Hand-over after the visit to the FPV catalogue seller

They want a five-inch long-range FPV quadcopter, sold assembled, for hobby pilots who fly far out over hills and coast and steer by the nose camera. They expect to sell 1,500 a year. It sits in the middle of their range: cost matters, but a craft that is awkward to repair comes back to them.

What it must do:
- Carry 0.23 kg: the pilot's 200 g pack and a 30 g action camera.
- Cruise for at least 20 minutes on a 3,000 mAh, 14.8 V pack, drawing about 100 W.
- Give 7 N of thrust per rotor in bursts, for climbing out of trouble.
- Weigh no more than 260 g without the pack.
- Fit a case pocket 350 mm wide, 300 mm long and 115 mm high, propellers and antennas on, pack off.
- Show the pilot at least 100 degrees of view ahead, seen in plan, with no blade in it. The camera must tilt by hand from within a few degrees of level to 30 degrees up.

What it must fit:
- Packs with an XT30 plug, held by a 15 mm strap.
- Micro cameras, 19 mm wide, with M2 threads in their sides.
- Propellers with a 1.5 mm centre hole and two M2 screws 5 mm apart.
- Video transmitters with M2 holes on a 20 mm square.
- Ground gear with 915 MHz control and 5.8 GHz analogue video. Satellite positioning is expected.

It will land on grass and grit in dry weather, and it will crash. A pilot must be able to change a bent or broken arm in the field with one hex key and no soldering iron. If the pack is thrown off, the craft must still be findable by ear.

The designer's answer:

## What the flight asks of each rotor

The heaviest take-off is 234 g of craft (my estimate) plus 230 g of load, so 0.464 × 9.81 = 4.6 N, or 1.14 N a rotor in hover. Full thrust is 4 × 7 = 28 N, about six times the weight. The load on the deck then presses with 0.23 × 28 / 0.464 = 14 N; I take 15 N. Each arm must carry 7 N at its tip.

## Where the body sits between the propellers

The blades sweep 130.4 mm. The motors stand 179 mm apart in front, 185 mm behind and 136 mm from front to rear.

| Choice | Taken | Alternative | Why it loses |
|---|---|---|---|
| Body position | Board stack 22 mm ahead of the motors' centre | Stack at the centre | The lens would see at most about 86° between the front discs; further forward it sees 115° or more |
| Arms | Four separate arms | Arms and floor in one 4 mm plate | It needs a blank of about 220 × 168 mm, 0.4 kg, and one bent tip scraps it |
| Arm tips | Tied front to rear by a brace | Free tips | Play in the root screws could move a motor nearly 2 mm, and the blades pass only 5.6 mm apart |
| Frame material | 7075-T6 aluminium | Carbon laminate | Carbon would cut an estimated 85 g to about 48 g, but aluminium bends before it breaks; the mass limit allows it |
| Video antenna | Leaning aft, 47.5° above level | Upright | Its tip would stand at 120 mm, above the 115 mm limit |

The forward body has a price. With the load over the stack, and the craft's own mass taken as centred, the centre of mass lies about 0.23 × 22 / 0.464 = 11 mm forward, so the front rotors carry (68 + 11) / 136 = 58% of the weight.

## Arms that bend at a known load

The arms are 4 mm thick and 7.6 mm wide, held between the 2 mm bottom plate and 2 mm clamp plates by two screws 10.8 mm apart. The rear arm is the worst, with 95 mm from motor axis to outer root screw. There the moment is 7 × 95 = 665 N·mm and the section through the hole is (7.6 − 2.2) × 4² / 6 = 14.4 mm³, which gives 46 MPa. At a yield of 500 MPa the arm bends for good at about 76 N.

The outer part needs less metal, so a channel 4.4 mm wide and 2.8 mm deep is milled from below. It ends at 70% of the free length, where the stress is again about 45 MPa. The four channels save some 6 g.

The forked heads reach 14.6 mm beyond the motor axis, past the 12.2 mm radius of the bell, so once the blades have given way, a wall meets the fork before the bell.

## Motor against propeller

The motor is a direct-drive outrunner of 2,550 rpm/V, which gives 60 / (2π × 2,550) = 3.7 mN·m/A.

| | Needed | Available |
|---|---|---|
| Hover, front rotor | 0.013 N·m | 0.035 N·m lasting, at 9.5 A |
| 7 N at 22,000 rpm (estimate) | 0.067 N·m | 0.070 N·m peak, at 19 A |

The bell hangs on a 3 mm shaft in two 3 × 7 × 3 mm bearings. Thrust pulls the shaft upward; a washer and screw below pass it to the lower bearing, whose outer ring stands against a shoulder in the base.

Full thrust takes 4 × 0.067 × 2,304 = 617 W at the shafts, or 42 A before losses. The XT30 is good for 30 A, so the flight processor cuts the throttle to that after 2 s.

## Nose and tail

The camera turns on its own side screws between two soft TPU cheeks, and the same screws clamp it. A flared hood runs in a relief in each cheek, whose ends stop the tilt at 0 and 35°.

In cruise the craft flies nose down. The tail mount therefore faces the GPS 45° aft and leans the video antenna aft, so both swing toward upright in flight. It also holds a locator with its own cell, which sounds after the pack has gone.

## Deck and board stack

Six standoffs carry the deck. With 15 N at the strap, the moment is about 240 N·mm and the waist stays below 20 MPa. The waist is 28.4 mm wide, with over 20 mm of straight edge for the strap.

One 34 mm board holds the flight controller and four speed controllers. It floats on silicone grommets, since its motion sensor would otherwise feel the frame's vibration. An adapter above it offers the transmitter's 20 mm pattern.

## How the pieces are made at 1,500 a year

| Pieces | Material | Process and what it asks |
|---|---|---|
| Plates, clamps, arms, braces | 7075-T6 | Milled from plate, anodised; inside corners rounded for the cutter |
| Standoffs | 6061-T6 | Turned, tapped at both ends |
| Motor base; bell cap | 6061-T6; 7075-T6 | Turned, then milled |
| Rotor ring | 11SMnPb30 steel | Turned, nickel plated |
| Shaft | 420 stainless | Turned, hardened, ground |
| Propellers, two hands | PA6 | Injection moulded; nylon fills the 0.3 mm trailing edge |
| Cheeks, chin holder | TPU | Injection moulded with 1° draft |
| Tail mount, hood, capacitor saddle | PA12 | Powder printed; no tool for their undercuts |
| Wire covers | PVC | Flat tube cut to length |
| Control board | FR4 | Etched, placed, reflowed |
| Adapter plate | PC | Milled from sheet |

Bought in: wound stators, magnets, bearings, camera, transmitter, receiver, GPS, locator, antennas, capacitor, plugs, fuse and fasteners.

## Leads

Two 16 AWG leads run from the board to the XT30, with a tie under the deck to take the pull. A 40 A fuse sits in the plus lead, 3.5 mm behind the XT30 and under the lead's sleeve; without it, a lead crushed in a crash could start a fire in dry grass far from the pilot. The 42 A of full thrust, before losses, is 1.4 times the rating of a 30 A fuse but only 1.05 times that of this one. Each motor's three 24 AWG leads lie under a cover on its arm and are soldered to the board. Signal leads end in keyed plugs, so camera, GPS, receiver, locator and transmitter come off without an iron.

## Building it and changing an arm

1. Build the motors, and press the nuts into the clamp plates.
2. Put the stack screws in the bottom plate; add arms and clamps.
3. Fit wire covers, motors and braces.
4. Fit the control board with its leads and capacitor, then adapter and transmitter.
5. Add chin, camera and cheeks, deck and tail; propellers last.

To change an arm, the pilot peels off its wire cover and removes four motor screws and two root screws from below, all with a 1.3 mm key. The motor stays on its leads.

## Check against the brief

| Target | Verdict |
|---|---|
| 260 g without pack | Met on estimate: 234 g, which is 20 g above the 214 g I aim for; to be weighed |
| 350 × 300 × 115 mm | Met: about 315 × 266 × 101 mm |
| 0.23 kg load | Met: deck below 20 MPa at full thrust |
| 20 minutes | To be tested: 44.4 Wh × 0.85 / 100 W gives about 23 minutes |
| 7 N a rotor | To be tested: only 4% torque margin, and for 2 s |
| 100° clear view | Met: 115° at the worst tilt |
| Tilt to 30° | Met: 0 to 35° |
| Plug, strap, camera, propeller and transmitter fits | Met: XT30; over 20 mm of waist for the 15 mm strap; 19 mm between M2 side threads; 1.5 mm pilot, two M2 at 5 mm; M2 on a 20 mm square |
| Control, video and positioning | Fitted; range to be tested |
| Arm change | Met: six screws, one key |
| Findable without pack | Not shown: the locator is self-powered, but how far it is heard and how long its cell lasts must be settled before release |
| Grass, grit and crashes | To be tested |
| Middle cost | Not costed |

Weak spots, all still open:
- The arms' natural frequencies, estimated at 90 and 130 Hz, lie below the rotors' hover speeds of about 135 to 160 turns a second, so every spool-up passes through them. Propeller balance matters, but 130 Hz is also within 4% of the rear rotors' hover speed, so the arms' section must be reworked until neither frequency sits near a hover speed.
- The windings are open to grit. They need a sealing coat, which isn't specified yet, before the landing tests.
- The fuse is untried, and pulling the plug is the only other isolation. A fuse that opens too late could still let a crushed lead start a fire, and one that opens in a climb drops the craft, so before release it must be tried both on a shorted lead and in a full-thrust climb.

design.py (build123d, millimetres) builds the pieces and their assembly, and ends with product, the parts list, where each made piece names the folder of its shop programs. Its other words: bodies: what moves as one, the first standing still; joins: how the copies of a body hold; joints: a tree, each at 0 in the pose drawn; holds_by: the pair that keeps a setting, or hand, or load; stops: copies that meet at the end of a range; cables: drawn only; order: each copy with the way it comes from, and how far; show: about six seconds of the product at work; in_place: wound, tied or threaded where it sits; carries: the load of its use; yearly: how many are made in a year; spec: the ratings, loads, sizes and flows of such a product; drives: what moves each axis; tools: tool points with their payload; balances: it walks, flies, swims or balances; tolerances: datums, sizes and fits that matter, by piece. Part 1 of 2:

FILE: design.py
import functools
import math

from build123d import *


# A five-inch long-range quadcopter. +x is its left, the nose points to -y.
LOW = (Align.CENTER, Align.CENTER, Align.MIN)
HIGH = (Align.CENTER, Align.CENTER, Align.MAX)
SIDES = (1, -1)

# Screws: M2 button heads, and cap heads under the board stack; drawn to 0.3 N m on the frame, 0.1 in the motor shafts, 0.06 on hard plastics and 0.02 on TPU
M2, M2_PITCH, M2_CLEAR = 2, 0.4, 2.2
HEAD_D, HEAD_H, KEY_AF = 3.5, 1.2, 1.3
CAP_HEAD_D, CAP_HEAD_H, CAP_KEY_AF = 3.8, 2, 1.5  # ISO 4762
NUT_AF, NUT_H, THIN_NUT_H = 4, 1.6, 1
PRESS_NUT_D, PRESS_NUT_FLANGE, PRESS_NUT_H = 3.2, 4, 0.6
SQUEEZE, DRAFT = 0.2, 1  # how far a soft piece is squeezed where it grips; the draft of mouldings

# Heights of the frame
PLATE_T, ARM_T, BRACE_T = 2, 4, 3
EDGE = 0.4
CHIN_H = 8
LONG_STANDOFF, SHORT_STANDOFF, STANDOFF_D, STANDOFF_THREAD = 26, 20, 4, 6
Z_FLOOR = CHIN_H + PLATE_T
Z_ARM = Z_FLOOR + ARM_T
Z_CLAMP = Z_ARM + PLATE_T
Z_DECK = Z_FLOOR + LONG_STANDOFF
Z_TOP = Z_DECK + PLATE_T

# Plan of the left side
FRONT_MOTOR, REAR_MOTOR = Vector(89.5, -68), Vector(92.5, 68)
FRONT_ROOT, REAR_ROOT = Vector(7, -46.3), Vector(8.8, 3.2)
ROOT_PITCH = 10.8
NOSE_POST, TAIL_POST = Vector(11.8, -72), Vector(10.7, 23)
STACK_Y, STACK_PITCH, VIDEO_PITCH = -22.2, 26.5, 20

# Outlines of the plates, left half: x, y, corner radius
TOP_OUTLINE = [(7.5, -71.3, 1.3), (9, -75.2, 2), (15, -75.2, 3), (15, -69.5, 2.5), (10.8, -65, 3), (10.8, -56.5, 2), (18.3, -50.5, 3),
               (18.3, -35, 2), (14.2, -31.5, 2), (14.2, -8.8, 2), (20, -3.5, 3), (20, 14.5, 0.9), (18, 14.5, 0.9), (18, 10.8, 0.9),
               (16, 10.8, 0.9), (16, 17.5, 3), (13.9, 20.5, 2), (13.9, 26.2, 3), (7.5, 26.2, 2.5), (6, 22, 1.5)]
BOTTOM_OUTLINE = [(7.5, -71.3, 1.3), (9, -75.2, 2), (15, -75.2, 3), (15, -69, 3), (12, -65, 4), (12, -56.5, 3), (21.5, -54, 3), (22.3, -46, 3),
                  (14.5, -41.5, 1.5), (16.5, -38, 2), (16.5, -33, 2), (14.5, -30, 3), (14.5, -14.5, 3), (16.5, -11.5, 2), (16.5, -6, 2),
                  (14.5, -1.5, 2), (23.5, 8, 3), (19.5, 15, 3), (13.9, 16, 2), (13.9, 26.2, 3), (7.5, 26.2, 2.5), (6, 22, 1.5)]
FRONT_CLAMP_OUTLINE = [(6, -51.5, 4), (20, -54, 3), (22, -46.3, 3), (7, -41.5, 4)]
REAR_CLAMP_OUTLINE = [(9, -1.5, 3), (22.5, 9, 3), (17.5, 15.3, 3), (8, 9.5, 4)]
HEX_AF, HEX_R = 4.2, 0.9  # corner radius of the hexagons
DECK_HEXES = [(6, -56.3), (0, -46.7), (11.8, -46.7), (0, 6), (10, 6)]
RAIL_X, RAIL_W, RAIL_HEXES = 5, 1.8, (-37.5, -7, 14.5)
WING_SLOT_X, WING_SLOTS = 16.3, [(-42.3, 13.3), (3.4, 11.8)]  # y and length
NOSE_SLOTS, NOSE_SLOT_L, SLOT_W = (-66.3, -61.5), 10, 1.8
SPOT_D, SPOT_DEPTH = 3.8, 0.8
COAX_SLOT_Y, COAX_SLOT = -67.3, (8, 3)
FLOOR_WINDOW, FLOOR_WINDOW_R = 12, 2

# Arms and braces: half of the forked head, about the motor's axis, x pointing outward
ARM_W = 7.6
HEAD_CROTCH = (8, 0, 2.5)
HEAD_TINE = [(14.9, 9.5, 1.2), (13.3, 11.8, 1.2)]
HEAD_WAIST = [(-0.6, 6.2, 2.5), (-3.6, 7.9, 2.5), (-6.8, 7.2, 3)]
HEAD_NECK_X, HEAD_NECK_R = -10.5, 6
CHANNEL_W, CHANNEL_DEEP, CHANNEL_FROM, CHANNEL_SHARE = 4.4, 2.8, 12, 0.7  # lightens the outer part of each arm from below
MOTOR_CIRCLE, SHAFT_RELIEF = 12, 5  # 2004 motor mount: four M2 on a 12 mm circle
BRACE_W, BRACE_BLEND, BRACE_FLANK = 4.2, 1.7, (2.9, 7.6, 5)
BRACE_THROAT, BRACE_HEEL = 11, [(-8.3, 1, 2.5), (8.8, 1, 1.5)]
COVER_W, COVER_H, COVER_WALL, COVER_START = 6, 2.6, 0.4, 20
FRONT_COVER_L, REAR_COVER_L = 45, 60
SLEEVE_W, SLEEVE_H, SLEEVE_WALL, SLEEVE_L = 5, 2.4, 0.3, 9

# Motor, from the face that lies on the arm
BASE_T, BASE_HUB_D, LOBE_D, LOBE_BLEND = 2, 11.4, 3.6, 0.9
BEARING_BORE, BEARING_D, BEARING_W = 3, 7, 3  # 683 ball bearing
BEARING_INNER_D, BEARING_SHIELD_D = 4.3, 4.7
BEARING_Z, TUBE_TOP = (0.1, 4), 8
BEARING_FIT, SHOULDER_D, LEAD_IN = 0.01, 6, 0.3
STATOR_D, STATOR_H, STATOR_BORE, STATOR_Z, TEETH = 20, 4, 8.8, 4.4, 12
STATOR_SEAT_D, GLUE_GAP = 10, 0.04
YOKE_D, TOOTH_W, SHOE_T, SHOE_GAP = 11.2, 1.7, 0.7, 1.3
COIL_FROM, COIL_TO, COIL_W, COIL_BULGE = 5.9, 9.1, 3, 1.1
BELL_D, RING_BORE, RING_Z, RING_H = 24.4, 23, 3.5, 5.8
MAGNET_SEAT_D, RING_RECESS = 22.2, 0.9  # the ring is thick behind the magnets to carry their flux, and is bored out at the top for the cap
MAGNETS, MAGNET_ARC, MAGNET_H, AIR_GAP = 14, 21, 4.8, 0.2  # poles alternate; a jig spaces them while the glue sets
CAP_Z = RING_Z + RING_H
SPIGOT_H, SPIGOT_FIT, CAP_BORE = 0.8, 0.06, 21.6
CAP_RIM_H, CAP_H, CAP_SEAT_D, CAP_CEILING = 1.1, 3.4, 10, 0.6
SPOKES, SPOKE_W, WINDOW_IN, WINDOW_OUT, WINDOW_R = 4, 4, 5.2, 10.7, 0.9
SPOKE_SLOT_AT, SPOKE_SLOT = 8.3, (4.4, 1.7)
CAP_HUB_D, BOSS_D, BOSS_LAND_D = 8.2, 6.2, 4.2  # the cap's boss reaches into the tube and stands on the upper inner ring
BOSS_Z, SEAT_TOP, PROP_THREAD = BEARING_Z[1] + BEARING_W, 9.4, 2.6  # the shaft is pressed into the boss up to its shoulder
SHAFT_D, SHAFT_NECK_D, SHAFT_FIT, NECK_FIT, SHAFT_THREAD = 3, 2, 0.016, 0.01, 4.5  # the neck is a light press in the cap's top and steadies it
JOURNAL_PLAY, END_FLOAT = 0.005, 0.1  # a g5 journal, so that the bell pulls off by hand and its screw can't preload the balls
SHAFT_Z = BEARING_Z[0] - END_FLOAT
PILOT_D, PILOT_H, PROP_SCREWS = 1.5, 4, 5  # T-mount: 1.5 mm pilot, two M2 at 5 mm
WASHER_D, WASHER_T = 4.2, 0.4
MOTOR_H = CAP_Z + CAP_H

# Propeller 5130, from its seat: radius, then y and z of leading and trailing edge, thickness, camber
HUB_D, HUB_H, HUB_SCREW_ANGLE, BLADES = 10, 5, -42, 3
HUB_POCKET, HUB_POCKET_AT = (2, 3.6), 2.9
GATE_AT, GATE_ANGLE, GATE_RECESS, GATE_DRILL = 3.8, HUB_SCREW_ANGLE + 45, (2.4, 0.4), 2.1  # the sprue is drilled off below the seat
BLADE_ROWS = [(3.4, 2.4, 3.9, -3, 1.9, 2.8, 0.1), (10, 3.8, 5.3, -5.4, 1.1, 2, 0.4), (18, 4.3, 6.2, -7.8, 0.8, 1.6, 0.6),
              (28, 4, 6, -8.6, 1.5, 1.35, 0.6), (40, 2.6, 5.4, -7.5, 2.4, 1.1, 0.5), (52, -0.1, 4.5, -7.7, 2.8, 0.85, 0.3),
              (60, -3.6, 3.9, -8.8, 2.9, 0.65, 0.2), (64.5, -7.4, 3.4, -9.6, 3, 0.45, 0.05)]
TRAILING_EDGE = 0.3
# name, side, motor, root, hand (1 turns anticlockwise from above), angle of one blade
ROTORS = [("front left", 1, FRONT_MOTOR, FRONT_ROOT, -1, 85), ("front right", -1, FRONT_MOTOR, FRONT_ROOT, 1, -21),
          ("rear left", 1, REAR_MOTOR, REAR_ROOT, 1, 32), ("rear right", -1, REAR_MOTOR, REAR_ROOT, -1, 145)]

# Camera, about its pivot, looking along z; micro size, 19 mm between its M2 side threads
PIVOT, CAMERA_TILT, TILT_RANGE = Vector(0, -79.5, 24.3), 20, (0, 35)
CAMERA_W, CAMERA_CORNER, CAMERA_BACK, CAMERA_FRONT, CAMERA_THREAD = 19, 2.8, 8, 3.5, 4.5
LENS_D, LENS_FRONT, GLASS_D, GLASS_RISE = 14, 10.6, 8.8, 1
PRINT_PLAY = 0.3
HOOD_BORE = LENS_D + PRINT_PLAY
EAR_W, EAR_T, EAR_FREE = 5.2, 0.9, 6.5  # the hood's ears, which the pivot screws clamp
HOOD_PROFILE = [(HOOD_BORE / 2, CAMERA_FRONT), (8.3, CAMERA_FRONT), (8.8, 8.6), (11.5, 11.2), (11.5, 12), (10.2, 12), (HOOD_BORE / 2, 8.8)]

# Cheeks, about the foot of their standoff: y, z, corner radius
CHEEK_H = LONG_STANDOFF + SQUEEZE
CHEEK_PROFILE = [(3.3, 0, 0), (3.3, CHEEK_H, 0), (-3.6, CHEEK_H, 0), (-11, 27.8, 4), (-16.5, 19.5, 20), (-20.8, 9.5, 3), (-12.5, 0, 5)]
CHEEK_OUT, CHEEK_NOSE_OUT, CHEEK_EDGE = 3.1, 1.3, 0.6
CHEEK_SLIT = 3.3
RECESS, RECESS_X = (6.4, 4.6), 12.3
HOOD_RELIEF, HOOD_RELIEF_ARC = [(9, 9.4), (10.6, 11.8), (17, 11.8), (17, 9.4)], (-22, 52)  # radius, x; its ends stop the tilt

# Chin holder and T antenna
CHIN_OUTLINE = [(9, -89, 45), (17.5, -85.8, 2), (17.5, -75.5, 2), (15, -68.5, 3)]
T_Y, T_Z, T_BODY_D = -81.5, 4.6, 4.6
CHIN_WINDOW = [(10.5, -85, 1.5), (10.5, -77.5, 2), (7, -73, 1.2), (3.6, -73, 1.2), (3.6, -78.6, 0.8)]  # its tongue forks round the antenna's stem
CHIN_EDGE, CHIN_RAKE = 1.2, 4
CHIN_SCREW_Z, CHIN_SCREW_WELL = 5, 4
T_PROFILE = [(T_BODY_D / 2, 0), (T_BODY_D / 2, 18), (1.8, 21), (0.85, 21), (0.85, 63), (1.8, 63), (1.8, 75.5)]
T_STEM_D, T_STEM_L = 3.4, 6

# Tail mount, about the foot of its standoffs: y, z
TAB_T, RING_TALL = 2.3, 7.5
TAIL_APEX, GPS_SLOPE, GPS_FACE = Vector(0, 29.3, 19.2), 45, 25
TAIL_KEEL, TAIL_BROW = [(-3.2, 0), (4.5, 0), (19.3, 6)], [(9, 36.5), (5.5, LONG_STANDOFF + PLATE_T + TAB_T)]
TAIL_WINDOW = [(5.5, LONG_STANDOFF + PLATE_T), (18.4, 15), (3, RING_TALL)]
TAIL_PLAN = [(13.9, -3.2, 2.8), (13.9, 4, 10), (11.4, 31, 0)]
LEAD_GAP, TUNNEL_W = 14.6, 13
TUNNEL = [(-4, -1), (26, -1), (26, 12), (22, 14), (3, 5), (-4, 5)]
GPS, GPS_R, GPS_ELECTRODE, GPS_DEEP, GPS_PATCH_T = 18, 2, 14, 7.5, 4
GPS_PORT = (5, 3.5)
LUG_W, LUG_AT, LUG_T, LUG_BLEND = 8.6, 5, 9, 3
LUG_SLOT = (2.8, 0.8)  # width, depth: the bore is closed below it, as a stiff print can't close on the antenna again
QUILL_FROM, QUILL_TO, QUILL_D, QUILL_BORE = Vector(7.5, 5, 31), Vector(15.5, 10.2, 35), 5, 3
MAST_ANGLE, MAST_D, MAST_L, MAST_NECK, MAST_HEAD = 47.5, 3.8, 75, (6.3, 6.5), (17, 13)
MAST_FOOT = 14
LUG_BORE_BAND = 0.11  # either way, and gauged: the smallest bore passes the antenna's plug, and the largest still grips its stem
LOCATOR, LOCATOR_CELL, BUZZER_D, BUZZER_H, LOCATOR_AT = (16, 11, 1), (6, 10, 3.5), 9, 4.5, 7.5

# Board stack
BOARD, BOARD_R, BOARD_T, BOARD_HOLE = 34, 3, 1.6, 3
# A thin nut makes each screw fast to its plate. The threaded spacers are set to squeeze the grommets, and the top nuts jam the adapter on them
GROMMET_D, GROMMET_UNDER, GROMMET_OVER, SPACER_H = 4.5, 1.8, 2.4, 4
Z_BOARD = Z_FLOOR + THIN_NUT_H + GROMMET_UNDER
Z_ADAPTER = Z_BOARD + BOARD_T + GROMMET_OVER + SPACER_H
ADAPTER_T, ADAPTER_WINDOW = 1.2, 12
ADAPTER_CORNER = [(11.5, 5.5, 3), (15.8, 11, 2), (15.8, 15.8, 2.5), (11, 15.8, 2), (5.5, 11.5, 3)]
VIDEO_BOARD, VIDEO_T, VIDEO_UNDER, VIDEO_OVER = 25, 1.2, 2.6, 2
VIDEO_SHIELD, VIDEO_CHIP, VIDEO_CHIPS = (13, 16, 2), (2.4, 1.2, 0.9), (20, 2.4, 2, 6)  # the chips' pitches and counts
Z_VIDEO = Z_ADAPTER + ADAPTER_T + THIN_NUT_H + VIDEO_UNDER
RECEIVER, RECEIVER_Y = (18, 10.5, 4), -59.8
# Solder pads, from the board's middle
PAD_EDGE, PHASE_PITCH, PHASE_AT_ENDS, PHASE_AT_SIDES = 14.7, 3.9, 2.3, 4.8
BATTERY_X, BATTERY_Y, BATTERY_PITCH, BATTERY_HOLE, BATTERY_ROW = 7.3, 13.4, 4.5, 2.3, 2.8  # each lead is soldered along a row of two plated holes
CAPACITOR_PAD_Y, CAPACITOR_HOLE, LEG_PITCH = 9.7, 0.8, 3.5
BATTERY_PADS = [(BATTERY_X + side * BATTERY_PITCH / 2, BATTERY_Y) for side in SIDES]
BATTERY_HOLES = [(x, y + end * BATTERY_ROW / 2) for x, y in BATTERY_PADS for end in SIDES]
CAPACITOR_PADS = [(BATTERY_X + side * LEG_PITCH / 2, CAPACITOR_PAD_Y) for side in SIDES]
CAPACITOR_D, CAPACITOR_L, CAPACITOR_LEAN, CAPACITOR_FOOT, LEG_D = 8, 14, 35, Vector(BATTERY_X, 21, 9.5), 0.6
LEG_RISE, LEG_STRAIGHT, LEG_SLEEVE_D, VENT = 3.8, 2.5, 1.2, (5, 0.3, 0.15)
SADDLE_W, SADDLE_L, SADDLE_RING, SADDLE_WALL, SADDLE_TOE = 7, 9, (3, 9), 1.1, 2.6  # holds the can on the rear clamp
SIGNAL_PITCH, SIGNAL_EDGE, SIGNAL_INNER, SIGNAL_FROM, VIDEO_PAD_X = 1.3, 15.4, 13, -10, 11.2
BATTERY_D, PHASE_D, SIGNAL_D, COAX_D = 2.8, 1.3, 0.8, 1.1  # 16, 24 and 30 AWG silicone wire; 1.13 coax
# Plugs
XT30, XT30_WALL, XT30_PITCH, XT30_AT, XT30_LEAN = (10.2, 5.2, 10.6), 0.6, 5, Vector(0, 36.8, 60.8), 32
XT30_KEY, XT30_WAIST, XT30_PIN = 1.5, (0.7, 3.3, 0.5), (2, 5.6, 0.3)  # the waist's ends and depth; a pin's diameter, length and slit
XT30_FLOOR = 4.2
PLUG_SLEEVE_D, PLUG_SLEEVE_L, CUP_D, CUP_L = 3.5, 13, 4.1, 3.5
FUSE_W, FUSE_L, FUSE_SLEEVE_L = 3.1, 10.1, 18  # in the plus lead, just below the plug's solder cup
SIGNAL_PLUG, PLUG_KEY, PLUG_IN, PLUG_OUT, PIN_PITCH, SOCKET = (4.6, 1.8), 0.6, 3, 2, 1, (6.2, 3, 4.2)  # JST SH, four ways
JACK, JACK_BORE, MMCX_D, MMCX_L = (3.6, 3.6, 4), 2.4, 3.4, 6  # MMCX
PLUG_GRIP, COAX_GRIP = 0.04, 0.01  # how much tighter a plastic and a metal socket is than its plug
UFL_D, UFL_H, UFL_IN = 2, 1.3, 0.8  # U.FL
TIE_AT, TIE_BAND, TIE_HEAD = Vector(0.8, 24, 34), (2.5, 0.9), 3.6  # takes the pull on the plug against the deck's underside
AUX_PLUG, AUX_PLUG_AT = (3, 6, 6.5), Vector(11.6, -49.5, 19.8)


def both_sides(half):
    """The corners of a symmetric outline, from those of its left half."""
    return [*half, *[(-x, y, r) for x, y, r in reversed(half)]]


def mirrored(*points):
    return sorted({(side * x, y) for x, y, *_ in map(tuple, points) for side in SIDES})


def square(pitch, y=0):
    return [(i * pitch / 2, y + j * pitch / 2) for j in SIDES for i in SIDES]


def rounded(corners):
    """A polygon with a radius of its own at each corner."""
    points, bends = [Vector(c[:2]) for c in corners], []
    for k, (corner, (_, _, radius)) in enumerate(zip(points, corners)):
        back, on = (points[k - 1] - corner).normalized(), (points[(k + 1) % len(points)] - corner).normalized()
        half = math.radians(back.get_angle(on)) / 2
        leg, crest = radius / math.tan(half), radius / math.sin(half) - radius
        bends.append((corner + back * leg, corner + (back + on).normalized() * crest, corner + on * leg))
    with BuildSketch() as sketch:
        with BuildLine():
            for before, bend, (_, _, radius) in zip([bends[-1], *bends], bends, corners):
                Line(before[2], bend[0])
                if radius:
                    ThreePointArc(*bend)
        make_face()
    return sketch.sketch


def heading(motor, root):
    return math.degrees(math.atan2(motor.Y - root.Y, motor.X - root.X))


def outer_screw(motor, root):
    return root + (motor - root).normalized() * ROOT_PITCH


def motor_holes():
    return PolarLocations(MOTOR_CIRCLE / 2, 4, start_angle=45)


def break_edges(part, *heights):
    """The outer edges of a routed plate's faces at these heights."""
    return [e for f in part.faces().filter_by(Plane.XY) if any(abs(f.center().Z - z) < 0.01 for z in heights) for e in f.outer_wire().edges()]


FRONT_SCREW, REAR_SCREW = outer_screw(FRONT_MOTOR, FRONT_ROOT), outer_screw(REAR_MOTOR, REAR_ROOT)
FRONT_ARM_L, REAR_ARM_L = (FRONT_MOTOR - FRONT_ROOT).length, (REAR_MOTOR - REAR_ROOT).length


# The frame

def top_plate_sketch():
    with BuildSketch() as sketch:
        add(rounded(both_sides(TOP_OUTLINE)))
        with BuildSketch(mode=Mode.PRIVATE) as hexagon:
            RegularPolygon(HEX_AF / 2, 6, major_radius=False)
            fillet(hexagon.vertices(), HEX_R)
        with Locations(*mirrored(*DECK_HEXES, *[(RAIL_X, y) for y in RAIL_HEXES])):
            add(hexagon.sketch, mode=Mode.SUBTRACT)
        with Locations(*mirrored((RAIL_X, (RAIL_HEXES[0] + RAIL_HEXES[-1]) / 2))):
            Rectangle(RAIL_W, RAIL_HEXES[-1] - RAIL_HEXES[0], mode=Mode.SUBTRACT)
        for y, length in WING_SLOTS:
            with Locations(*mirrored((WING_SLOT_X, y))):
                SlotOverall(length, SLOT_W, rotation=90, mode=Mode.SUBTRACT)
        with Locations(*[(0, y) for y in NOSE_SLOTS]):
            SlotOverall(NOSE_SLOT_L, SLOT_W, mode=Mode.SUBTRACT)
    return sketch.sketch


def make_top_plate():
    with BuildPart() as plate:
        extrude(top_plate_sketch(), PLATE_T)
        chamfer(break_edges(plate, PLATE_T), EDGE)
        with Locations(*mirrored(NOSE_POST, FRONT_ROOT, TAIL_POST)):
            Hole(M2_CLEAR / 2)
        with Locations(Plane.XY.offset(PLATE_T)), Locations(*square(VIDEO_PITCH, STACK_Y)):
            CounterBoreHole(M2_CLEAR / 2, SPOT_D / 2, SPOT_DEPTH)
    return plate.part


def bottom_plate_sketch():
    with BuildSketch() as sketch:
        add(rounded(both_sides(BOTTOM_OUTLINE)))
        with Locations((0, STACK_Y)):
            RectangleRounded(FLOOR_WINDOW, FLOOR_WINDOW, FLOOR_WINDOW_R, rotation=45, mode=Mode.SUBTRACT)
        with Locations((0, COAX_SLOT_Y)):
            SlotOverall(*COAX_SLOT, mode=Mode.SUBTRACT)
    return sketch.sketch


def make_bottom_plate():
    with BuildPart() as plate:
        extrude(bottom_plate_sketch(), PLATE_T)
        chamfer(break_edges(plate, PLATE_T), EDGE)
        with Locations(*mirrored(NOSE_POST, TAIL_POST, FRONT_ROOT, FRONT_SCREW, REAR_ROOT, REAR_SCREW), *square(STACK_PITCH, STACK_Y)):
            Hole(M2_CLEAR / 2)
    return plate.part


def make_front_clamp():
    with BuildPart() as plate:
        extrude(rounded(both_sides(FRONT_CLAMP_OUTLINE)), PLATE_T)
        chamfer(break_edges(plate, PLATE_T), EDGE)
        with Locations(*mirrored(FRONT_ROOT)):
            Hole(M2_CLEAR / 2)
        with Locations(*mirrored(FRONT_SCREW)):
            Hole(PRESS_NUT_D / 2)
    return plate.part


def make_rear_clamp():
    with BuildPart() as plate:
        extrude(rounded(both_sides(REAR_CLAMP_OUTLINE)), PLATE_T)
        chamfer(break_edges(plate, PLATE_T), EDGE)
        with Locations(*mirrored(REAR_ROOT, REAR_SCREW)):
            Hole(PRESS_NUT_D / 2)
    return plate.part


def channel_sketch(length):
    end = CHANNEL_SHARE * (length - ROOT_PITCH)
    with BuildSketch() as sketch:
        with Locations((-(CHANNEL_FROM + end) / 2, 0)):
            SlotOverall(end - CHANNEL_FROM, CHANNEL_W)
    return sketch.sketch


def arm(length):
    """An arm about its motor's axis; length runs to the inner root screw."""
    half = [*HEAD_TINE, *HEAD_WAIST, (HEAD_NECK_X, ARM_W / 2, HEAD_NECK_R), (-length - ARM_W / 2, ARM_W / 2, ARM_W / 2 - EDGE)]
    with BuildPart() as part:
        extrude(rounded([HEAD_CROTCH, *half, *[(x, -y, r) for x, y, r in reversed(half)]]), ARM_T)
        chamfer(break_edges(part, 0, ARM_T), EDGE)
        extrude(channel_sketch(length), CHANNEL_DEEP, mode=Mode.SUBTRACT)
        Hole(SHAFT_RELIEF / 2)
        with motor_holes():
            Hole(M2_CLEAR / 2)
        with Locations((-length, 0), (ROOT_PITCH - length, 0)):
            Hole(M2_CLEAR / 2)
    return part.part


def make_front_arm():
    return arm(FRONT_ARM_L)


def make_rear_arm():
    return arm(REAR_ARM_L)


def make_brace():
    """Lies under the facing halves of two arm heads, on two screws of each motor; turned over, it fits the other side."""
    middle, corners, holes = (REAR_MOTOR + FRONT_MOTOR) / 2, [], []
    for motor, root, other, way in ((FRONT_MOTOR, FRONT_ROOT, REAR_MOTOR, 1), (REAR_MOTOR, REAR_ROOT, FRONT_MOTOR, -1)):
        end = Pos(motor - middle) * Rot(0, 0, heading(motor, root))
        bar = math.radians(way * (heading(other, motor) - heading(motor, root)))
        outer, inner = [((y * math.cos(bar) + side * BRACE_W / 2) / math.sin(bar), y, BRACE_BLEND) for y, side in zip((BRACE_FLANK[1], BRACE_THROAT), SIDES)]
        corners += [(*tuple((end * Pos(x, way * y)).position)[:2], r) for x, y, r in [inner, *BRACE_HEEL, *HEAD_TINE, BRACE_FLANK, outer][::way]]
        holes += [end * hole for hole in motor_holes().local_locations if hole.position.Y * way > 0]
    with BuildPart() as brace:
        extrude(rounded(corners), BRACE_T)
        chamfer(break_edges(brace, 0, BRACE_T), EDGE)
        with Locations(*holes):
            Hole(M2_CLEAR / 2)
    return brace.part


def standoff(length):
    with BuildPart() as part:
        Cylinder(STANDOFF_D / 2, length, align=LOW)
        chamfer(part.edges().filter_by(GeomType.CIRCLE), LEAD_IN)
        Cylinder(M2 / 2, STANDOFF_THREAD, align=LOW, mode=Mode.SUBTRACT)
        with Locations((0, 0, length)):
            Cylinder(M2 / 2, STANDOFF_THREAD, align=HIGH, mode=Mode.SUBTRACT)
    return part.part


def make_long_standoff():
    return standoff(LONG_STANDOFF)


def make_short_standoff():
    return standoff(SHORT_STANDOFF)


def flat_tube(width, height, wall, length):
    with BuildPart() as tube:
        with BuildSketch(Plane.YZ):
            RectangleRounded(width, height, height / 3)
            RectangleRounded(width - 2 * wall, height - 2 * wall, height / 3 - wall, mode=Mode.SUBTRACT)
        extrude(amount=length)
    return tube.part


def make_front_wire_cover():
    return flat_tube(COVER_W, COVER_H, COVER_WALL, FRONT_COVER_L)


def make_rear_wire_cover():
    return flat_tube(COVER_W, COVER_H, COVER_WALL, REAR_COVER_L)


def make_lead_sleeve():
    return flat_tube(SLEEVE_W, SLEEVE_H, SLEEVE_WALL, SLEEVE_L)


# The motor

def turned(points):
    """A section (radius, z) to revolve about z."""
    with BuildSketch(Plane.XZ) as section:
        Polygon(*points, align=None)
    return section.sketch


def base_flange_sketch():
    with BuildSketch() as sketch:
        Circle(BASE_HUB_D / 2)
        with motor_holes():
            Circle(LOBE_D / 2)
        fillet([v for v in sketch.vertices() if abs(math.hypot(v.X, v.Y) - BASE_HUB_D / 2) < 0.01 and abs(v.Y) > 0.01], LOBE_BLEND)
    return sketch.sketch


def make_motor_base():
    seat, tube = (BEARING_D - BEARING_FIT) / 2, (STATOR_BORE - GLUE_GAP) / 2
    shoulder = BEARING_Z[0] + BEARING_W
    with BuildPart() as base:
        extrude(base_flange_sketch(), BASE_T)
        revolve(turned([(0, BASE_T), (STATOR_SEAT_D / 2, BASE_T), (STATOR_SEAT_D / 2, STATOR_Z), (tube, STATOR_Z),
                        (tube, TUBE_TOP - LEAD_IN), (tube - LEAD_IN, TUBE_TOP), (0, TUBE_TOP)]), Axis.Z)
        revolve(turned([(0, 0), (seat + LEAD_IN, 0), (seat, LEAD_IN), (seat, shoulder), (SHOULDER_D / 2, shoulder), (SHOULDER_D / 2, BEARING_Z[1]),
                        (seat, BEARING_Z[1]), (seat, TUBE_TOP - LEAD_IN), (seat + LEAD_IN, TUBE_TOP), (0, TUBE_TOP)]), Axis.Z, mode=Mode.SUBTRACT)
        with motor_holes():
            Hole(M2 / 2)
    return base.part


def make_stator_core():
    with BuildPart() as core:
        with BuildSketch():
            Circle(STATOR_D / 2)
            Circle(STATOR_D / 2 - SHOE_T, mode=Mode.SUBTRACT)
            with PolarLocations(STATOR_D / 2, TEETH, start_angle=180 / TEETH):
                Rectangle(4 * SHOE_T, SHOE_GAP, mode=Mode.SUBTRACT)
            with PolarLocations(0, TEETH):
                Rectangle((STATOR_D - SHOE_T) / 2, TOOTH_W, align=(Align.MIN, Align.CENTER))
            Circle(YOKE_D / 2)
            Circle(STATOR_BORE / 2, mode=Mode.SUBTRACT)
        extrude(amount=STATOR_H)
    return core.part


def make_stator_winding():
    """Twelve coils, and the ring of crossovers that links them under the roots of the teeth."""
    with BuildPart() as coil:
        with BuildSketch(Plane.YZ.offset(COIL_FROM)), Locations((0, STATOR_H / 2)):
            RectangleRounded(COIL_W, STATOR_H + 2 * COIL_BULGE, COIL_BULGE)
            Rectangle(TOOTH_W, STATOR_H, mode=Mode.SUBTRACT)
        extrude(amount=COIL_TO - COIL_FROM)
    with BuildPart() as winding:
        with PolarLocations(0, TEETH):
            add(coil.part)
        with BuildSketch(Plane.XY.offset(-LEAD_IN)):
            Circle(COIL_FROM + SHOE_T)
            Circle(YOKE_D / 2, mode=Mode.SUBTRACT)
        extrude(amount=-COIL_BULGE)
    return winding.part


def ring(outside, bore, height):
    with BuildPart() as part:
        Cylinder(outside / 2, height, align=LOW)
        Hole(bore / 2)
    return part.part


def make_bearing_outer_ring():
    return ring(BEARING_D, BEARING_SHIELD_D, BEARING_W)


def make_bearing_inner_ring():
    return ring(BEARING_INNER_D, BEARING_BORE, BEARING_W)


def make_shaft_washer():
    return ring(WASHER_D, M2_CLEAR, WASHER_T)


def make_rotor_ring():
    with BuildPart() as part:
        Cylinder(BELL_D / 2, RING_H, align=LOW)
        with Locations((0, 0, RING_H)):
            CounterBoreHole(MAGNET_SEAT_D / 2, RING_BORE / 2, RING_RECESS)
        rims = part.edges().filter_by(GeomType.CIRCLE).group_by(Axis.Z)
        chamfer(rims[0] + rims[-1], LEAD_IN / 2)
    return part.part


def make_magnet():
    inside, outside = STATOR_D / 2 + AIR_GAP, (MAGNET_SEAT_D - GLUE_GAP) / 2
    with BuildPart() as magnet:
        revolve(turned([(inside, 0), (outside, 0), (outside, MAGNET_H), (inside, MAGNET_H)]), Axis.Z, MAGNET_ARC)
    return magnet.part


def cap_windows_sketch():
    with BuildSketch() as sketch:
        Circle(WINDOW_OUT)
        Circle(WINDOW_IN, mode=Mode.SUBTRACT)
        with PolarLocations(0, SPOKES, start_angle=45):
            Rectangle(BELL_D, SPOKE_W, align=(Align.MIN, Align.CENTER), mode=Mode.SUBTRACT)
        fillet([v for v in sketch.vertices() if min(abs(v.X), abs(v.Y)) > 0.01], WINDOW_R)
        with PolarLocations(SPOKE_SLOT_AT, SPOKES, start_angle=45):
            SlotOverall(*SPOKE_SLOT)
    return sketch.sketch


def make_bell_cap():
    """z = 0 is the shoulder that lies on the rotor ring."""
    spigot, rim, nick, foot, seat = (RING_BORE + SPIGOT_FIT) / 2, BELL_D / 2, LEAD_IN / 2, BOSS_Z - CAP_Z, SEAT_TOP - CAP_Z
    bore = [(SHAFT_NECK_D / 2, CAP_H), (SHAFT_NECK_D / 2, seat), (SHAFT_D / 2, seat), (SHAFT_D / 2, foot + nick), (SHAFT_D / 2 + nick, foot)]
    hub = [(BOSS_LAND_D / 2, foot), (BOSS_LAND_D / 2, foot + LEAD_IN), (BOSS_D / 2, foot + LEAD_IN), (BOSS_D / 2, -SPIGOT_H), (CAP_HUB_D / 2, -SPIGOT_H), (CAP_HUB_D / 2, CAP_CEILING)]
    with BuildPart() as cap:
        revolve(turned([*bore, *hub, (CAP_BORE / 2, CAP_CEILING), (CAP_BORE / 2, -SPIGOT_H), (spigot - nick, -SPIGOT_H), (spigot, nick - SPIGOT_H), (spigot, 0),
                        (rim, 0), (rim, CAP_RIM_H - LEAD_IN), (rim - LEAD_IN, CAP_RIM_H + nick), (CAP_SEAT_D / 2, CAP_H)]), Axis.Z)
        extrude(cap_windows_sketch(), CAP_H, mode=Mode.SUBTRACT)
        with Locations((0, 0, CAP_H)), Locations(*mirrored((PROP_SCREWS / 2, 0))):
            Hole(M2 / 2, PROP_THREAD)
    return cap.part


def shaft_profile():
    """Radius and z, from the lower end to the pilot's tip."""
    boss, seat, top = BOSS_Z - SHAFT_Z, SEAT_TOP - SHAFT_Z, MOTOR_H - SHAFT_Z - LEAD_IN
    journal, press, neck, pilot, nick = (SHAFT_D - JOURNAL_PLAY) / 2, (SHAFT_D + SHAFT_FIT) / 2, (SHAFT_NECK_D + NECK_FIT) / 2, PILOT_D / 2, LEAD_IN / 2
    return [(journal - nick, 0), (journal, nick), (journal, boss), (press, boss), (press, seat - nick), (press - nick, seat), (neck, seat),
            (neck, top - LEAD_IN), (pilot, top), (pilot, top + PILOT_H - nick), (pilot - nick, top + PILOT_H)]


def make_shaft():
    profile = shaft_profile()
    with BuildPart() as shaft:
        revolve(turned([(0, 0), *profile, (0, profile[-1][1])]), Axis.Z)
        Cylinder(M2 / 2, SHAFT_THREAD, align=LOW, mode=Mode.SUBTRACT)
    return shaft.part


def camber_point(row, t):
    """t runs from 0 at the leading edge to 1 at the trailing edge."""
    x, y0, z0, y1, z1, _, camber = row
    return Vector(x, y0 + (y1 - y0) * t, z0 + (z1 - z0) * t + 4 * camber * t * (1 - t))


def aerofoil(row):
    """From the trailing edge along the face, round the nose and along the back; thickest at a third of the chord."""
    steps = [k / 6 for k in range(-6, 7)]
    belly = 2.6 * row[5] - 1.5 * TRAILING_EDGE
    points = [camber_point(row, u * u) + Vector(0, 0, u * (TRAILING_EDGE + belly * (1 - u * u)) / 2) for u in steps]
    return Wire([Edge.make_spline(points, parameters=steps), Edge.make_line(points[-1], points[0])])


@functools.cache
def blade():
    return Solid.make_loft([aerofoil(row) for row in BLADE_ROWS])


def hub_pockets():
    """Two cored pockets, the gate's recess, and its twin for balance."""
    with BuildPart() as pockets:
        with PolarLocations(HUB_POCKET_AT, 2, start_angle=HUB_SCREW_ANGLE + 90):
            Cone(HUB_POCKET[0] / 2, HUB_POCKET[0] / 2 - 0.1, HUB_POCKET[1], align=LOW)
        with BuildSketch(), PolarLocations(GATE_AT + GATE_RECESS[0] / 2, 2, start_angle=GATE_ANGLE):
            SlotCenterToCenter(GATE_RECESS[0], GATE_RECESS[0])
        extrude(amount=GATE_RECESS[1])
        with Locations((0, 0, GATE_RECESS[1])), PolarLocations(GATE_AT, 2, start_angle=GATE_ANGLE):
            Cone(GATE_DRILL / 2, 0, 0.3 * GATE_DRILL, align=LOW)
    return pockets.part


def make_propeller_ccw():
    side = HUB_D / 2 - HUB_H / 2 * math.tan(math.radians(DRAFT))
    with BuildPart() as propeller:
        revolve(Plane.XZ * rounded([(0, 0, 0), (side, 0, 0), (HUB_D / 2, HUB_H / 2, 0), (side, HUB_H, LEAD_IN), (0, HUB_H, 0)]), Axis.Z)
        with PolarLocations(0, BLADES):
            add(blade())
        add(hub_pockets(), mode=Mode.SUBTRACT)
        Hole((PILOT_D + 0.1) / 2)
        with PolarLocations(PROP_SCREWS / 2, 2, start_angle=HUB_SCREW_ANGLE):
            Hole((M2 + 0.1) / 2)
    return propeller.part


def make_propeller_cw():
    with BuildPart() as propeller:
        add(make_propeller_ccw())
        mirror(about=Plane.XZ, mode=Mode.REPLACE)
    return propeller.part


# Signal plugs: z = 0 is the socket's mouth, and the plug comes from +z

def plug_sketch():
    with BuildSketch() as sketch:
        Rectangle(*SIGNAL_PLUG)
        chamfer(sketch.vertices().group_by(Axis.Y)[-1], PLUG_KEY)
    return sketch.sketch


def plug_room():
    with BuildPart() as room:
        with BuildSketch():
            offset(plug_sketch(), -PLUG_GRIP / 2, kind=Kind.INTERSECTION)
        extrude(amount=-PLUG_IN)
    return room.part


def make_signal_plug():
    with BuildPart() as plug:
        extrude(plug_sketch(), -PLUG_IN)
        chamfer(plug.edges().group_by(Axis.Z)[0], LEAD_IN)
        Box(SIGNAL_PLUG[0] + 2 * EDGE, SIGNAL_PLUG[1], PLUG_OUT, align=LOW)
    return plug.part


def make_signal_socket():
    with BuildPart() as socket:
        Box(*SOCKET, align=HIGH)
        add(plug_room(), mode=Mode.SUBTRACT)
    return socket.part


# The mouths of the sockets, each on its unit
CAMERA_MOUTH = Pos(0, CAMERA_W / 2 - CAMERA_CORNER / 2 - SOCKET[2], -CAMERA_BACK - SOCKET[1] / 2) * Rot(90, 0, 0)
VIDEO_MOUTH = Pos(VIDEO_PITCH / 2 - SOCKET[2], 0, -SOCKET[1] / 2) * Rot(0, -90, 0) * Rot(0, 0, 90)
JACK_MOUTH = Pos(0, VIDEO_BOARD / 2, VIDEO_T + JACK[1] / 2) * Rot(-90, 0, 0)
GPS_MOUTH = Pos(0, -GPS_PORT[0], 0) * Rot(180, 0, 0)
LOCATOR_MOUTH = Pos((LOCATOR_CELL[0] - LOCATOR[0]) / 2, -LOCATOR_CELL[1] / 2, LOCATOR[2] + LOCATOR_CELL[2] / 2) * Rot(90, 0, 0)
RECEIVER_MOUTH, UFL_MOUTH = Pos(-5, 2, RECEIVER[2]), Pos(0, -1, RECEIVER[2])


# The nose

def make_camera_case():
    with BuildPart() as case:
        with BuildSketch(Plane.XY.offset(-CAMERA_BACK)) as sketch:
            Rectangle(CAMERA_W, CAMERA_W)
            chamfer(sketch.vertices(), CAMERA_CORNER)
        extrude(amount=CAMERA_BACK + CAMERA_FRONT)
        add(CAMERA_MOUTH * make_signal_socket())
        with Locations(*[Plane((side * CAMERA_W / 2, 0, 0), z_dir=(side, 0, 0)) for side in SIDES]):
            Cylinder(M2 / 2, CAMERA_THREAD, align=HIGH, mode=Mode.SUBTRACT)
    return case.part


def make_camera_lens():
    with BuildPart() as lens:
        revolve(turned([(0, CAMERA_FRONT), (LENS_D / 2, CAMERA_FRONT), (LENS_D / 2, LENS_FRONT - EDGE), (LENS_D / 2 - EDGE, LENS_FRONT),
                        (GLASS_D / 2, LENS_FRONT), (GLASS_D / 2, LENS_FRONT - GLASS_RISE), (0, LENS_FRONT - GLASS_RISE)]), Axis.Z)
    return lens.part


def make_camera_glass():
    seat = LENS_FRONT - GLASS_RISE
    with BuildPart() as glass:
        with BuildSketch(Plane.XZ):
            with BuildLine():
                Polyline((0, LENS_FRONT + EDGE), (0, seat), (GLASS_D / 2, seat), (GLASS_D / 2, seat + EDGE))
                TangentArc((0, LENS_FRONT + EDGE), (GLASS_D / 2, seat + EDGE), tangent=(1, 0))
            make_face()
        revolve(axis=Axis.Z)
    return glass.part


def make_lens_hood():
    with BuildPart() as hood:
        revolve(turned(HOOD_PROFILE), Axis.Z)
        inner, outer = CAMERA_W / 2, CAMERA_W / 2 + EAR_T
        with BuildPart() as ear:
            extrude(turned([(8, EAR_FREE), (inner, EAR_FREE), (inner, -EAR_W / 2), (outer, -EAR_W / 2), (outer, 10.8), (8, 9.3)]), EAR_W / 2, both=True)
            fillet(ear.edges().filter_by(Axis.X).group_by(Axis.Z)[0], EAR_W / 2 - EDGE)
            with Locations(Plane.YZ):
                Hole(M2_CLEAR / 2, 2 * outer)
        mirror(about=Plane.YZ)
    return hood.part


CHEEK_INNER, CHEEK_PIVOT = CAMERA_W / 2 + EAR_T - NOSE_POST.X, PIVOT - NOSE_POST - Vector(0, 0, Z_FLOOR)


def cheek_blank():
    """The left cheek's outside."""
    back, nose, inside = CHEEK_PROFILE[0][0], min(c[0] for c in CHEEK_PROFILE), Plane.YZ.offset(CHEEK_INNER)
    with BuildPart() as cheek:
        extrude(inside * rounded(CHEEK_PROFILE), CHEEK_OUT - CHEEK_INNER, dir=(1, 0, 0))
        draft([f for f in cheek.faces() if abs(f.normal_at().X) < 0.5 and f.normal_at().Y < 0.99], inside, DRAFT)
        lean = (CHEEK_OUT - CHEEK_INNER) * math.tan(math.radians(DRAFT))
        plan = [(CHEEK_INNER, back, 0), (CHEEK_INNER, nose, 0), (CHEEK_NOSE_OUT, nose, 0), (CHEEK_OUT, -back, 10), (CHEEK_OUT, back - lean, 3)]
        extrude(rounded(plan), 2 * LONG_STANDOFF, mode=Mode.INTERSECT)
        skin = [f for f in cheek.faces() if f.normal_at().X > 0.5 and abs(f.normal_at().Z) < 0.001]
        chamfer([e for f in skin for e in f.edges() if abs(e.tangent_at(0.5).Z) < 0.999], CHEEK_EDGE)
        with BuildSketch(Plane.YZ.offset(RECESS_X - NOSE_POST.X)), Locations((CHEEK_PIVOT.Y + (RECESS[0] - RECESS[1]) / 2, CHEEK_PIVOT.Z)):
            SlotOverall(*RECESS)
        extrude(amount=2 * CHEEK_OUT, mode=Mode.SUBTRACT)
    return cheek.part


def cheek_hollows():
    """The pivot's hole, the relief for the hood, and the bore that grips the standoff; that is open toward the camera, where its wall would be a mere skin."""
    start = math.radians(HOOD_RELIEF_ARC[0])
    with BuildPart() as hollows:
        with BuildSketch(Plane(CHEEK_PIVOT, x_dir=(0, -math.cos(start), math.sin(start)), z_dir=(0, math.sin(start), math.cos(start)))):
            Polygon(*HOOD_RELIEF, align=None)
        revolve(axis=Axis(CHEEK_PIVOT, (-1, 0, 0)), revolution_arc=HOOD_RELIEF_ARC[1] - HOOD_RELIEF_ARC[0])
        with Locations(Plane(CHEEK_PIVOT, z_dir=(1, 0, 0))):
            Cylinder(M2_CLEAR / 2, RECESS_X, align=LOW)
        with BuildSketch():
            Circle((STANDOFF_D - SQUEEZE) / 2)
            Rectangle(STANDOFF_D, CHEEK_SLIT, align=(Align.MAX, Align.CENTER))
        extrude(amount=CHEEK_H)
    return hollows.part


def make_left_cheek():
    with BuildPart() as cheek:
        add(cheek_blank())
        add(cheek_hollows(), mode=Mode.SUBTRACT)
    return cheek.part


def make_right_cheek():
    with BuildPart() as cheek:
        add(make_left_cheek())
        mirror(about=Plane.YZ, mode=Mode.REPLACE)
    return cheek.part

def chin_window():
    with BuildPart() as window:
        for way in SIDES:
            pull = Plane((0, 0, T_Z), z_dir=(0, 0, way))
            with BuildPart():
                extrude(Plane.XY.offset(T_Z) * rounded(both_sides(CHIN_WINDOW)), T_Z, dir=pull.z_dir)
                draft([f for f in faces() if abs(f.normal_at().Z) < 0.5], pull, -DRAFT)
    return window.part


def chin_fork():
    """The groove that grips the antenna's stem and leads its coax aft."""
    half, floor = (T_STEM_D - SQUEEZE) / 2, T_Z - T_STEM_D / 2
    with BuildPart() as groove:
        section = rounded(both_sides([(half - 0.05, floor, half - 0.1), (half + 0.1, CHIN_H, 0)]))
        extrude(Plane.XZ.offset(-T_Y) * section, CHIN_OUTLINE[-1][1] - T_Y + EDGE, dir=(0, 1, 0))
    return groove.part


def chin_screw_holes():
    with BuildPart() as holes:
        with Locations(*mirrored(NOSE_POST)):
            Cone(CHIN_SCREW_WELL / 2 + 0.1, CHIN_SCREW_WELL / 2, CHIN_SCREW_Z, align=LOW)
            Cylinder(M2_CLEAR / 2, CHIN_H, align=LOW)
    return holes.part


def make_chin_holder():
    """Two closed eyes, which are stretched over the antenna's body."""
    waist, outline = Plane.XY.offset(T_Z), rounded(both_sides(CHIN_OUTLINE))
    with BuildPart() as chin:
        for way, height in ((1, CHIN_H - T_Z), (-1, T_Z + CHIN_EDGE)):
            pull = Plane(waist.origin, z_dir=(0, 0, way))
            with BuildPart():
                extrude(waist * outline, height, dir=pull.z_dir)
                draft([f for f in faces() if abs(f.normal_at().Z) < 0.5], pull, DRAFT)
        split(bisect_by=Plane((0, CHIN_OUTLINE[-1][1] - CHIN_EDGE, 0)).rotated((-CHIN_RAKE, 0, 0)))
        fillet([e for f in chin.faces() if abs(f.normal_at().Z) > 0.9 for e in f.edges()], CHIN_EDGE)
        add(chin_window(), mode=Mode.SUBTRACT)
        with Locations(Plane((0, T_Y, T_Z), z_dir=(1, 0, 0))):
            Hole((T_BODY_D - SQUEEZE) / 2)
        add([chin_fork(), chin_screw_holes()], mode=Mode.SUBTRACT)
    return chin.part


def make_t_antenna():
    with BuildPart() as antenna:
        with BuildSketch() as half:
            Polygon((0, 0), *[(x, r) for r, x in T_PROFILE], (T_PROFILE[-1][1], 0), align=None)
            fillet(half.vertices().group_by(Axis.X)[-1].sort_by(Axis.Y)[-1], T_PROFILE[-1][0] - EDGE / 2)
        revolve(axis=Axis.X)
        mirror(about=Plane.YZ)
        Cylinder(T_STEM_D / 2, T_STEM_L, rotation=(-90, 0, 0), align=LOW)
    return antenna.part


# The tail

GPS_PLANE = Plane(TAIL_APEX, x_dir=(1, 0, 0), z_dir=(0, math.sin(math.radians(GPS_SLOPE)), math.cos(math.radians(GPS_SLOPE))))
GPS_SEAT = GPS_PLANE.location * Pos(0, -GPS_FACE / 2, -GPS_DEEP)
MAST_SEAT = GPS_PLANE.location * Pos(0, LUG_AT, 0) * Rot(MAST_ANGLE + GPS_SLOPE - 90, 0, 0)
SHELF_SLOPE = math.degrees(math.atan2(TAIL_WINDOW[1][1] - TAIL_WINDOW[2][1], TAIL_WINDOW[1][0] - TAIL_WINDOW[2][0]))
LOCATOR_SEAT = Pos(0, *TAIL_WINDOW[2]) * Rot(SHELF_SLOPE, 0, 0) * Pos(0, LOCATOR_AT, 0)


def make_tail_mount():
    front, deck, crown = TAIL_KEEL[0][0], LONG_STANDOFF + PLATE_T, GPS_PLANE.from_local_coords((0, -GPS_FACE, 0))
    with BuildPart() as tail:
        with BuildSketch(Plane.YZ):
            Polygon(*TAIL_KEEL, (TAIL_APEX.Y, TAIL_APEX.Z), (crown.Y, crown.Z), *TAIL_BROW, (front, deck + TAB_T), (front, deck),
                    *TAIL_WINDOW, (front, RING_TALL), align=None)
        extrude(amount=2 * TAIL_POST.X, both=True)
        extrude(rounded(both_sides(TAIL_PLAN)), 2 * deck, mode=Mode.INTERSECT)
        # A tunnel for the coax, and a gap between the tabs for the battery leads
        with BuildSketch(Plane.YZ):
            Polygon(*TUNNEL, align=None)
        extrude(amount=TUNNEL_W / 2, both=True, mode=Mode.SUBTRACT)
        with BuildSketch(Plane.XY.offset(deck)), Locations((0, front)):
            RectangleRounded(LEAD_GAP, LEAD_GAP, 2)
        extrude(amount=TAB_T, mode=Mode.SUBTRACT)
        # The lug that grips the video antenna
        root = LUG_W / 2 + LUG_BLEND + EDGE
        with BuildSketch(GPS_PLANE):
            add(rounded(both_sides([(root, -LUG_AT / 2, 0), (root, -EDGE, 0), (LUG_W / 2, -EDGE, LUG_BLEND), (LUG_W / 2, LUG_AT + LUG_W / 2, LUG_W / 2 - EDGE / 2)])))
        extrude(amount=-LUG_T)
        with BuildSketch(GPS_PLANE), Locations((0, LUG_AT / 2 - EDGE)):
            SlotCenterToCenter(LUG_AT - EDGE, LUG_SLOT[0], rotation=90)
        extrude(amount=-LUG_SLOT[1], mode=Mode.SUBTRACT)
        # Sockets for two antenna tubes
        quills = [Plane((side * QUILL_TO.X, QUILL_TO.Y, QUILL_TO.Z), z_dir=(side * (QUILL_TO - QUILL_FROM).X, *tuple(QUILL_TO - QUILL_FROM)[1:])) for side in SIDES]
        with Locations(*quills):
            Cylinder(QUILL_D / 2, (QUILL_TO - QUILL_FROM).length, align=HIGH)
            Cylinder(QUILL_BORE / 2, QUILL_D, align=HIGH, mode=Mode.SUBTRACT)
        with Locations(MAST_SEAT):
            Cylinder((MAST_D - SQUEEZE) / 2, 3 * LUG_T, mode=Mode.SUBTRACT)
            Cone(MAST_D / 2 - EDGE, MAST_D / 2 + 2 * EDGE, 3 * EDGE, mode=Mode.SUBTRACT)
        # The GPS pocket, with a port through its floor and one through its top wall
        with BuildSketch(GPS_SEAT):
            RectangleRounded(GPS + PRINT_PLAY, GPS + PRINT_PLAY, GPS_R)
        extrude(amount=2 * GPS_DEEP, mode=Mode.SUBTRACT)
        with Locations(GPS_SEAT):
            with Locations((0, -GPS / 2, GPS_PORT[1] / 2)):
                Box(GPS_PORT[0], GPS, GPS_PORT[1], mode=Mode.SUBTRACT)
            with Locations((0, -GPS_PORT[0], 0)):
                Box(2 * GPS_PORT[0], GPS_PORT[1], GPS_PORT[0], align=HIGH, mode=Mode.SUBTRACT)
        with Locations(*mirrored((TAIL_POST.X, 0))):
            Hole((M2_CLEAR + 0.2) / 2)
            Cylinder((STANDOFF_D + PRINT_PLAY) / 2, RING_TALL, align=LOW, mode=Mode.SUBTRACT)
    return tail.part


def make_gps_receiver():
    with BuildPart() as gps:
        with BuildSketch():
            RectangleRounded(GPS, GPS, GPS_R)
        extrude(amount=GPS_DEEP - GPS_PATCH_T)
        add(GPS_MOUTH * plug_room(), mode=Mode.SUBTRACT)
    return gps.part


def make_gps_patch():
    with BuildPart() as patch:
        with BuildSketch(Plane.XY.offset(GPS_DEEP - GPS_PATCH_T)):
            RectangleRounded(GPS, GPS, GPS_R)
        extrude(amount=GPS_PATCH_T)
    return patch.part


def make_gps_electrode():
    with BuildPart() as electrode:
        with BuildSketch(Plane.XY.offset(GPS_DEEP)) as sketch:
            Rectangle(GPS_ELECTRODE, GPS_ELECTRODE)
            chamfer([v for v in sketch.vertices() if v.X * v.Y > 0], 1.2)
        extrude(amount=0.1)
        with Locations((0, -1.5, GPS_DEEP)):
            Cone(1.8, 0.8, 0.6, align=LOW)
    return electrode.part


def make_video_antenna():
    with BuildPart() as stem:
        with Locations((0, 0, MAST_L)):
            Cylinder(MAST_D / 2, MAST_L + MAST_FOOT, align=HIGH)
        chamfer(stem.edges().sort_by(Axis.Z)[0], 2 * EDGE)
    return stem.part


def make_antenna_cap():
    neck, top = MAST_L + MAST_NECK[1], MAST_L + MAST_NECK[1] + MAST_HEAD[1]
    corners = [(0, MAST_L, 0), (MAST_NECK[0] / 2 - EDGE, MAST_L, 0.5), (MAST_NECK[0] / 2, neck, 1),
               (MAST_HEAD[0] / 2, neck + 1, 1), (MAST_HEAD[0] / 2, top, 1.8), (0, top, 0)]
    with BuildPart() as antenna:
        revolve(Plane.XZ * rounded(corners), Axis.Z)
    return antenna.part


def make_locator():
    with BuildPart() as locator:
        Box(*LOCATOR, align=LOW)
        with Locations(((LOCATOR[0] - BUZZER_D) / 2 - EDGE, 0, LOCATOR[2])):
            Cylinder(BUZZER_D / 2, BUZZER_H, align=LOW)
            with Locations((0, 0, BUZZER_H)):
                Hole(1, 1)
        with Locations((LOCATOR_MOUTH.position.X, 0, LOCATOR[2])):
            Box(*LOCATOR_CELL, align=LOW)
        add(LOCATOR_MOUTH * plug_room(), mode=Mode.SUBTRACT)
    return locator.part


# The board stack

def make_control_board():
    with BuildPart() as board:
        with BuildSketch():
            RectangleRounded(BOARD, BOARD, BOARD_R)
        extrude(amount=BOARD_T)
        with Locations(*square(STACK_PITCH)):
            Hole(BOARD_HOLE / 2)
        with Locations(*BATTERY_HOLES):
            Hole(BATTERY_HOLE / 2)
        with Locations(*CAPACITOR_PADS):
            Hole(CAPACITOR_HOLE / 2)
    return board.part


def grommet(under, board, over):
    """At its free height."""
    outer, waist, top = GROMMET_D / 2, BOARD_HOLE / 2, under + board + over + SQUEEZE
    with BuildPart() as part:
        revolve(turned([(M2 / 2 + 0.05, 0), (outer, 0), (outer, under), (waist, under), (waist, under + board), (outer, under + board),
                        (outer, top), (M2 / 2 + 0.05, top)]), Axis.Z)
    return part.part


def make_board_grommet():
    return grommet(GROMMET_UNDER, BOARD_T, GROMMET_OVER)


def make_video_grommet():
    return grommet(VIDEO_UNDER, VIDEO_T, VIDEO_OVER)


def make_stack_spacer():
    return ring(GROMMET_D, M2, SPACER_H)


def make_adapter_plate():
    quarter_turns = [(x * c - y * s, x * s + y * c, r) for c, s in ((1, 0), (0, 1), (-1, 0), (0, -1)) for x, y, r in ADAPTER_CORNER]
    with BuildPart() as plate:
        with BuildSketch():
            add(rounded(quarter_turns))
            RectangleRounded(ADAPTER_WINDOW, ADAPTER_WINDOW, 2, mode=Mode.SUBTRACT)
        extrude(amount=ADAPTER_T)
        with Locations(*square(STACK_PITCH), *square(VIDEO_PITCH)):
            Hole((M2_CLEAR + 0.1) / 2)
    return plate.part


def make_video_board():
    with BuildPart() as board:
        with BuildSketch():
            RectangleRounded(VIDEO_BOARD, VIDEO_BOARD, 2.4)
        extrude(amount=VIDEO_T)
        with Locations(*square(VIDEO_PITCH)):
            Hole(BOARD_HOLE / 2)
        with Locations((0, 0, VIDEO_T)), GridLocations(*VIDEO_CHIPS):
            Box(*VIDEO_CHIP, align=LOW)
    return board.part


def make_video_shield():
    with BuildPart() as shield:
        with BuildSketch(Plane.XY.offset(VIDEO_T)):
            RectangleRounded(*VIDEO_SHIELD[:2], 0.8)
        extrude(amount=VIDEO_SHIELD[2])
    return shield.part


def make_video_jack():
    with BuildPart() as jack:
        Box(*JACK, align=HIGH)
        Cylinder((JACK_BORE - COAX_GRIP) / 2, PLUG_IN, align=HIGH, mode=Mode.SUBTRACT)
    return jack.part


def make_antenna_plug():
    with BuildPart() as plug:
        revolve(turned([(0, -PLUG_IN), (JACK_BORE / 2 - LEAD_IN, -PLUG_IN), (JACK_BORE / 2, LEAD_IN - PLUG_IN), (JACK_BORE / 2, 0), (MMCX_D / 2, 0),
                        (MMCX_D / 2, MMCX_L / 2), (COAX_D, MMCX_L / 2 + EDGE), (COAX_D, MMCX_L), (0, MMCX_L)]), Axis.Z)
    return plug.part


def make_coax_plug():
    with BuildPart() as plug:
        with Locations((0, 0, -UFL_IN)):
            Cylinder(UFL_D / 2, UFL_IN + UFL_H, align=LOW)
        Box(UFL_H, UFL_D, UFL_H, align=(Align.CENTER, Align.MAX, Align.MIN))
    return plug.part


def make_receiver():
    with BuildPart() as receiver:
        Box(*RECEIVER, align=LOW)
        fillet(receiver.edges().filter_by(Axis.X), 1)
        add(RECEIVER_MOUTH * plug_room(), mode=Mode.SUBTRACT)
        with Locations(UFL_MOUTH):
            Hole((UFL_D - COAX_GRIP) / 2, UFL_IN)
    return receiver.part


# The foot of the capacitor's can, from the middle of the board's underside
CAN = Plane(CAPACITOR_FOOT, x_dir=(1, 0, 0), z_dir=(0, math.cos(math.radians(CAPACITOR_LEAN)), math.sin(math.radians(CAPACITOR_LEAN))))


def capacitor_leg(outside, bore, start):
    """Rises from that height, arches over the battery lead and ends at the can."""
    with BuildPart() as leg:
        with BuildLine() as path:
            FilletPolyline(*[(BATTERY_X, CAPACITOR_PAD_Y, z) for z in (start, BOARD_T + LEG_RISE)], CAN.offset(-LEG_STRAIGHT).origin, CAN.origin, radius=1)
        with BuildSketch(Plane((BATTERY_X, CAPACITOR_PAD_Y, start))):
            Circle(outside / 2)
            if bore:
                Circle(bore / 2, mode=Mode.SUBTRACT)
        sweep(path=path.wire())
    return leg.part


def make_capacitor():
    with BuildPart() as capacitor:
        with Locations(CAN):
            Cylinder(CAPACITOR_D / 2, CAPACITOR_L, align=LOW)
        fillet(capacitor.edges().filter_by(GeomType.CIRCLE), 0.6)
        with Locations(CAN.offset(2)):
            Torus(CAPACITOR_D / 2 + EDGE, 2 * EDGE, mode=Mode.SUBTRACT)
        with Locations(CAN.offset(CAPACITOR_L)):
            Hole(CAPACITOR_D / 2 - 1, 0.2)
        with Locations(CAN.offset(CAPACITOR_L - 0.2)), PolarLocations(0, 2, angular_range=180):
            Box(*VENT, align=HIGH, mode=Mode.SUBTRACT)
        with Locations(*mirrored((LEG_PITCH / 2, 0))):
            add(capacitor_leg(LEG_D, 0, 0))
    return capacitor.part


def make_leg_sleeve():
    return capacitor_leg(LEG_SLEEVE_D, LEG_D, BOARD_T)


def make_capacitor_saddle():
    """About the front of its foot, which the left inner press nut of the rear clamp locates."""
    can = Plane(CAPACITOR_FOOT + Vector(-BATTERY_X, STACK_Y, Z_BOARD - Z_CLAMP), CAN.x_dir, CAN.z_dir)
    (start, end), outer = SADDLE_RING, CAPACITOR_D / 2 + SADDLE_WALL
    under = [tuple(can.from_local_coords((0, depth, z)))[1:] for depth, z in ((outer, end), (0, end), (0, start), (outer, start))]
    with BuildPart() as saddle:
        with BuildSketch(Plane.YZ):
            Polygon((0, 0), (SADDLE_L, 0), *under, (0, SADDLE_TOE), align=None)
        extrude(amount=SADDLE_W / 2, both=True)
        with Locations(can.offset(start)):
            Cylinder(outer, end - start, align=LOW)
        with Locations(can):
            Hole((CAPACITOR_D + PRINT_PLAY) / 2)
        with BuildSketch(), Locations((REAR_ROOT.X - BATTERY_X + SADDLE_W / 2, REAR_ROOT.Y)):
            SlotCenterToCenter(SADDLE_W, PRESS_NUT_FLANGE + PRINT_PLAY)
        extrude(amount=SADDLE_TOE / 2, mode=Mode.SUBTRACT)
    return saddle.part
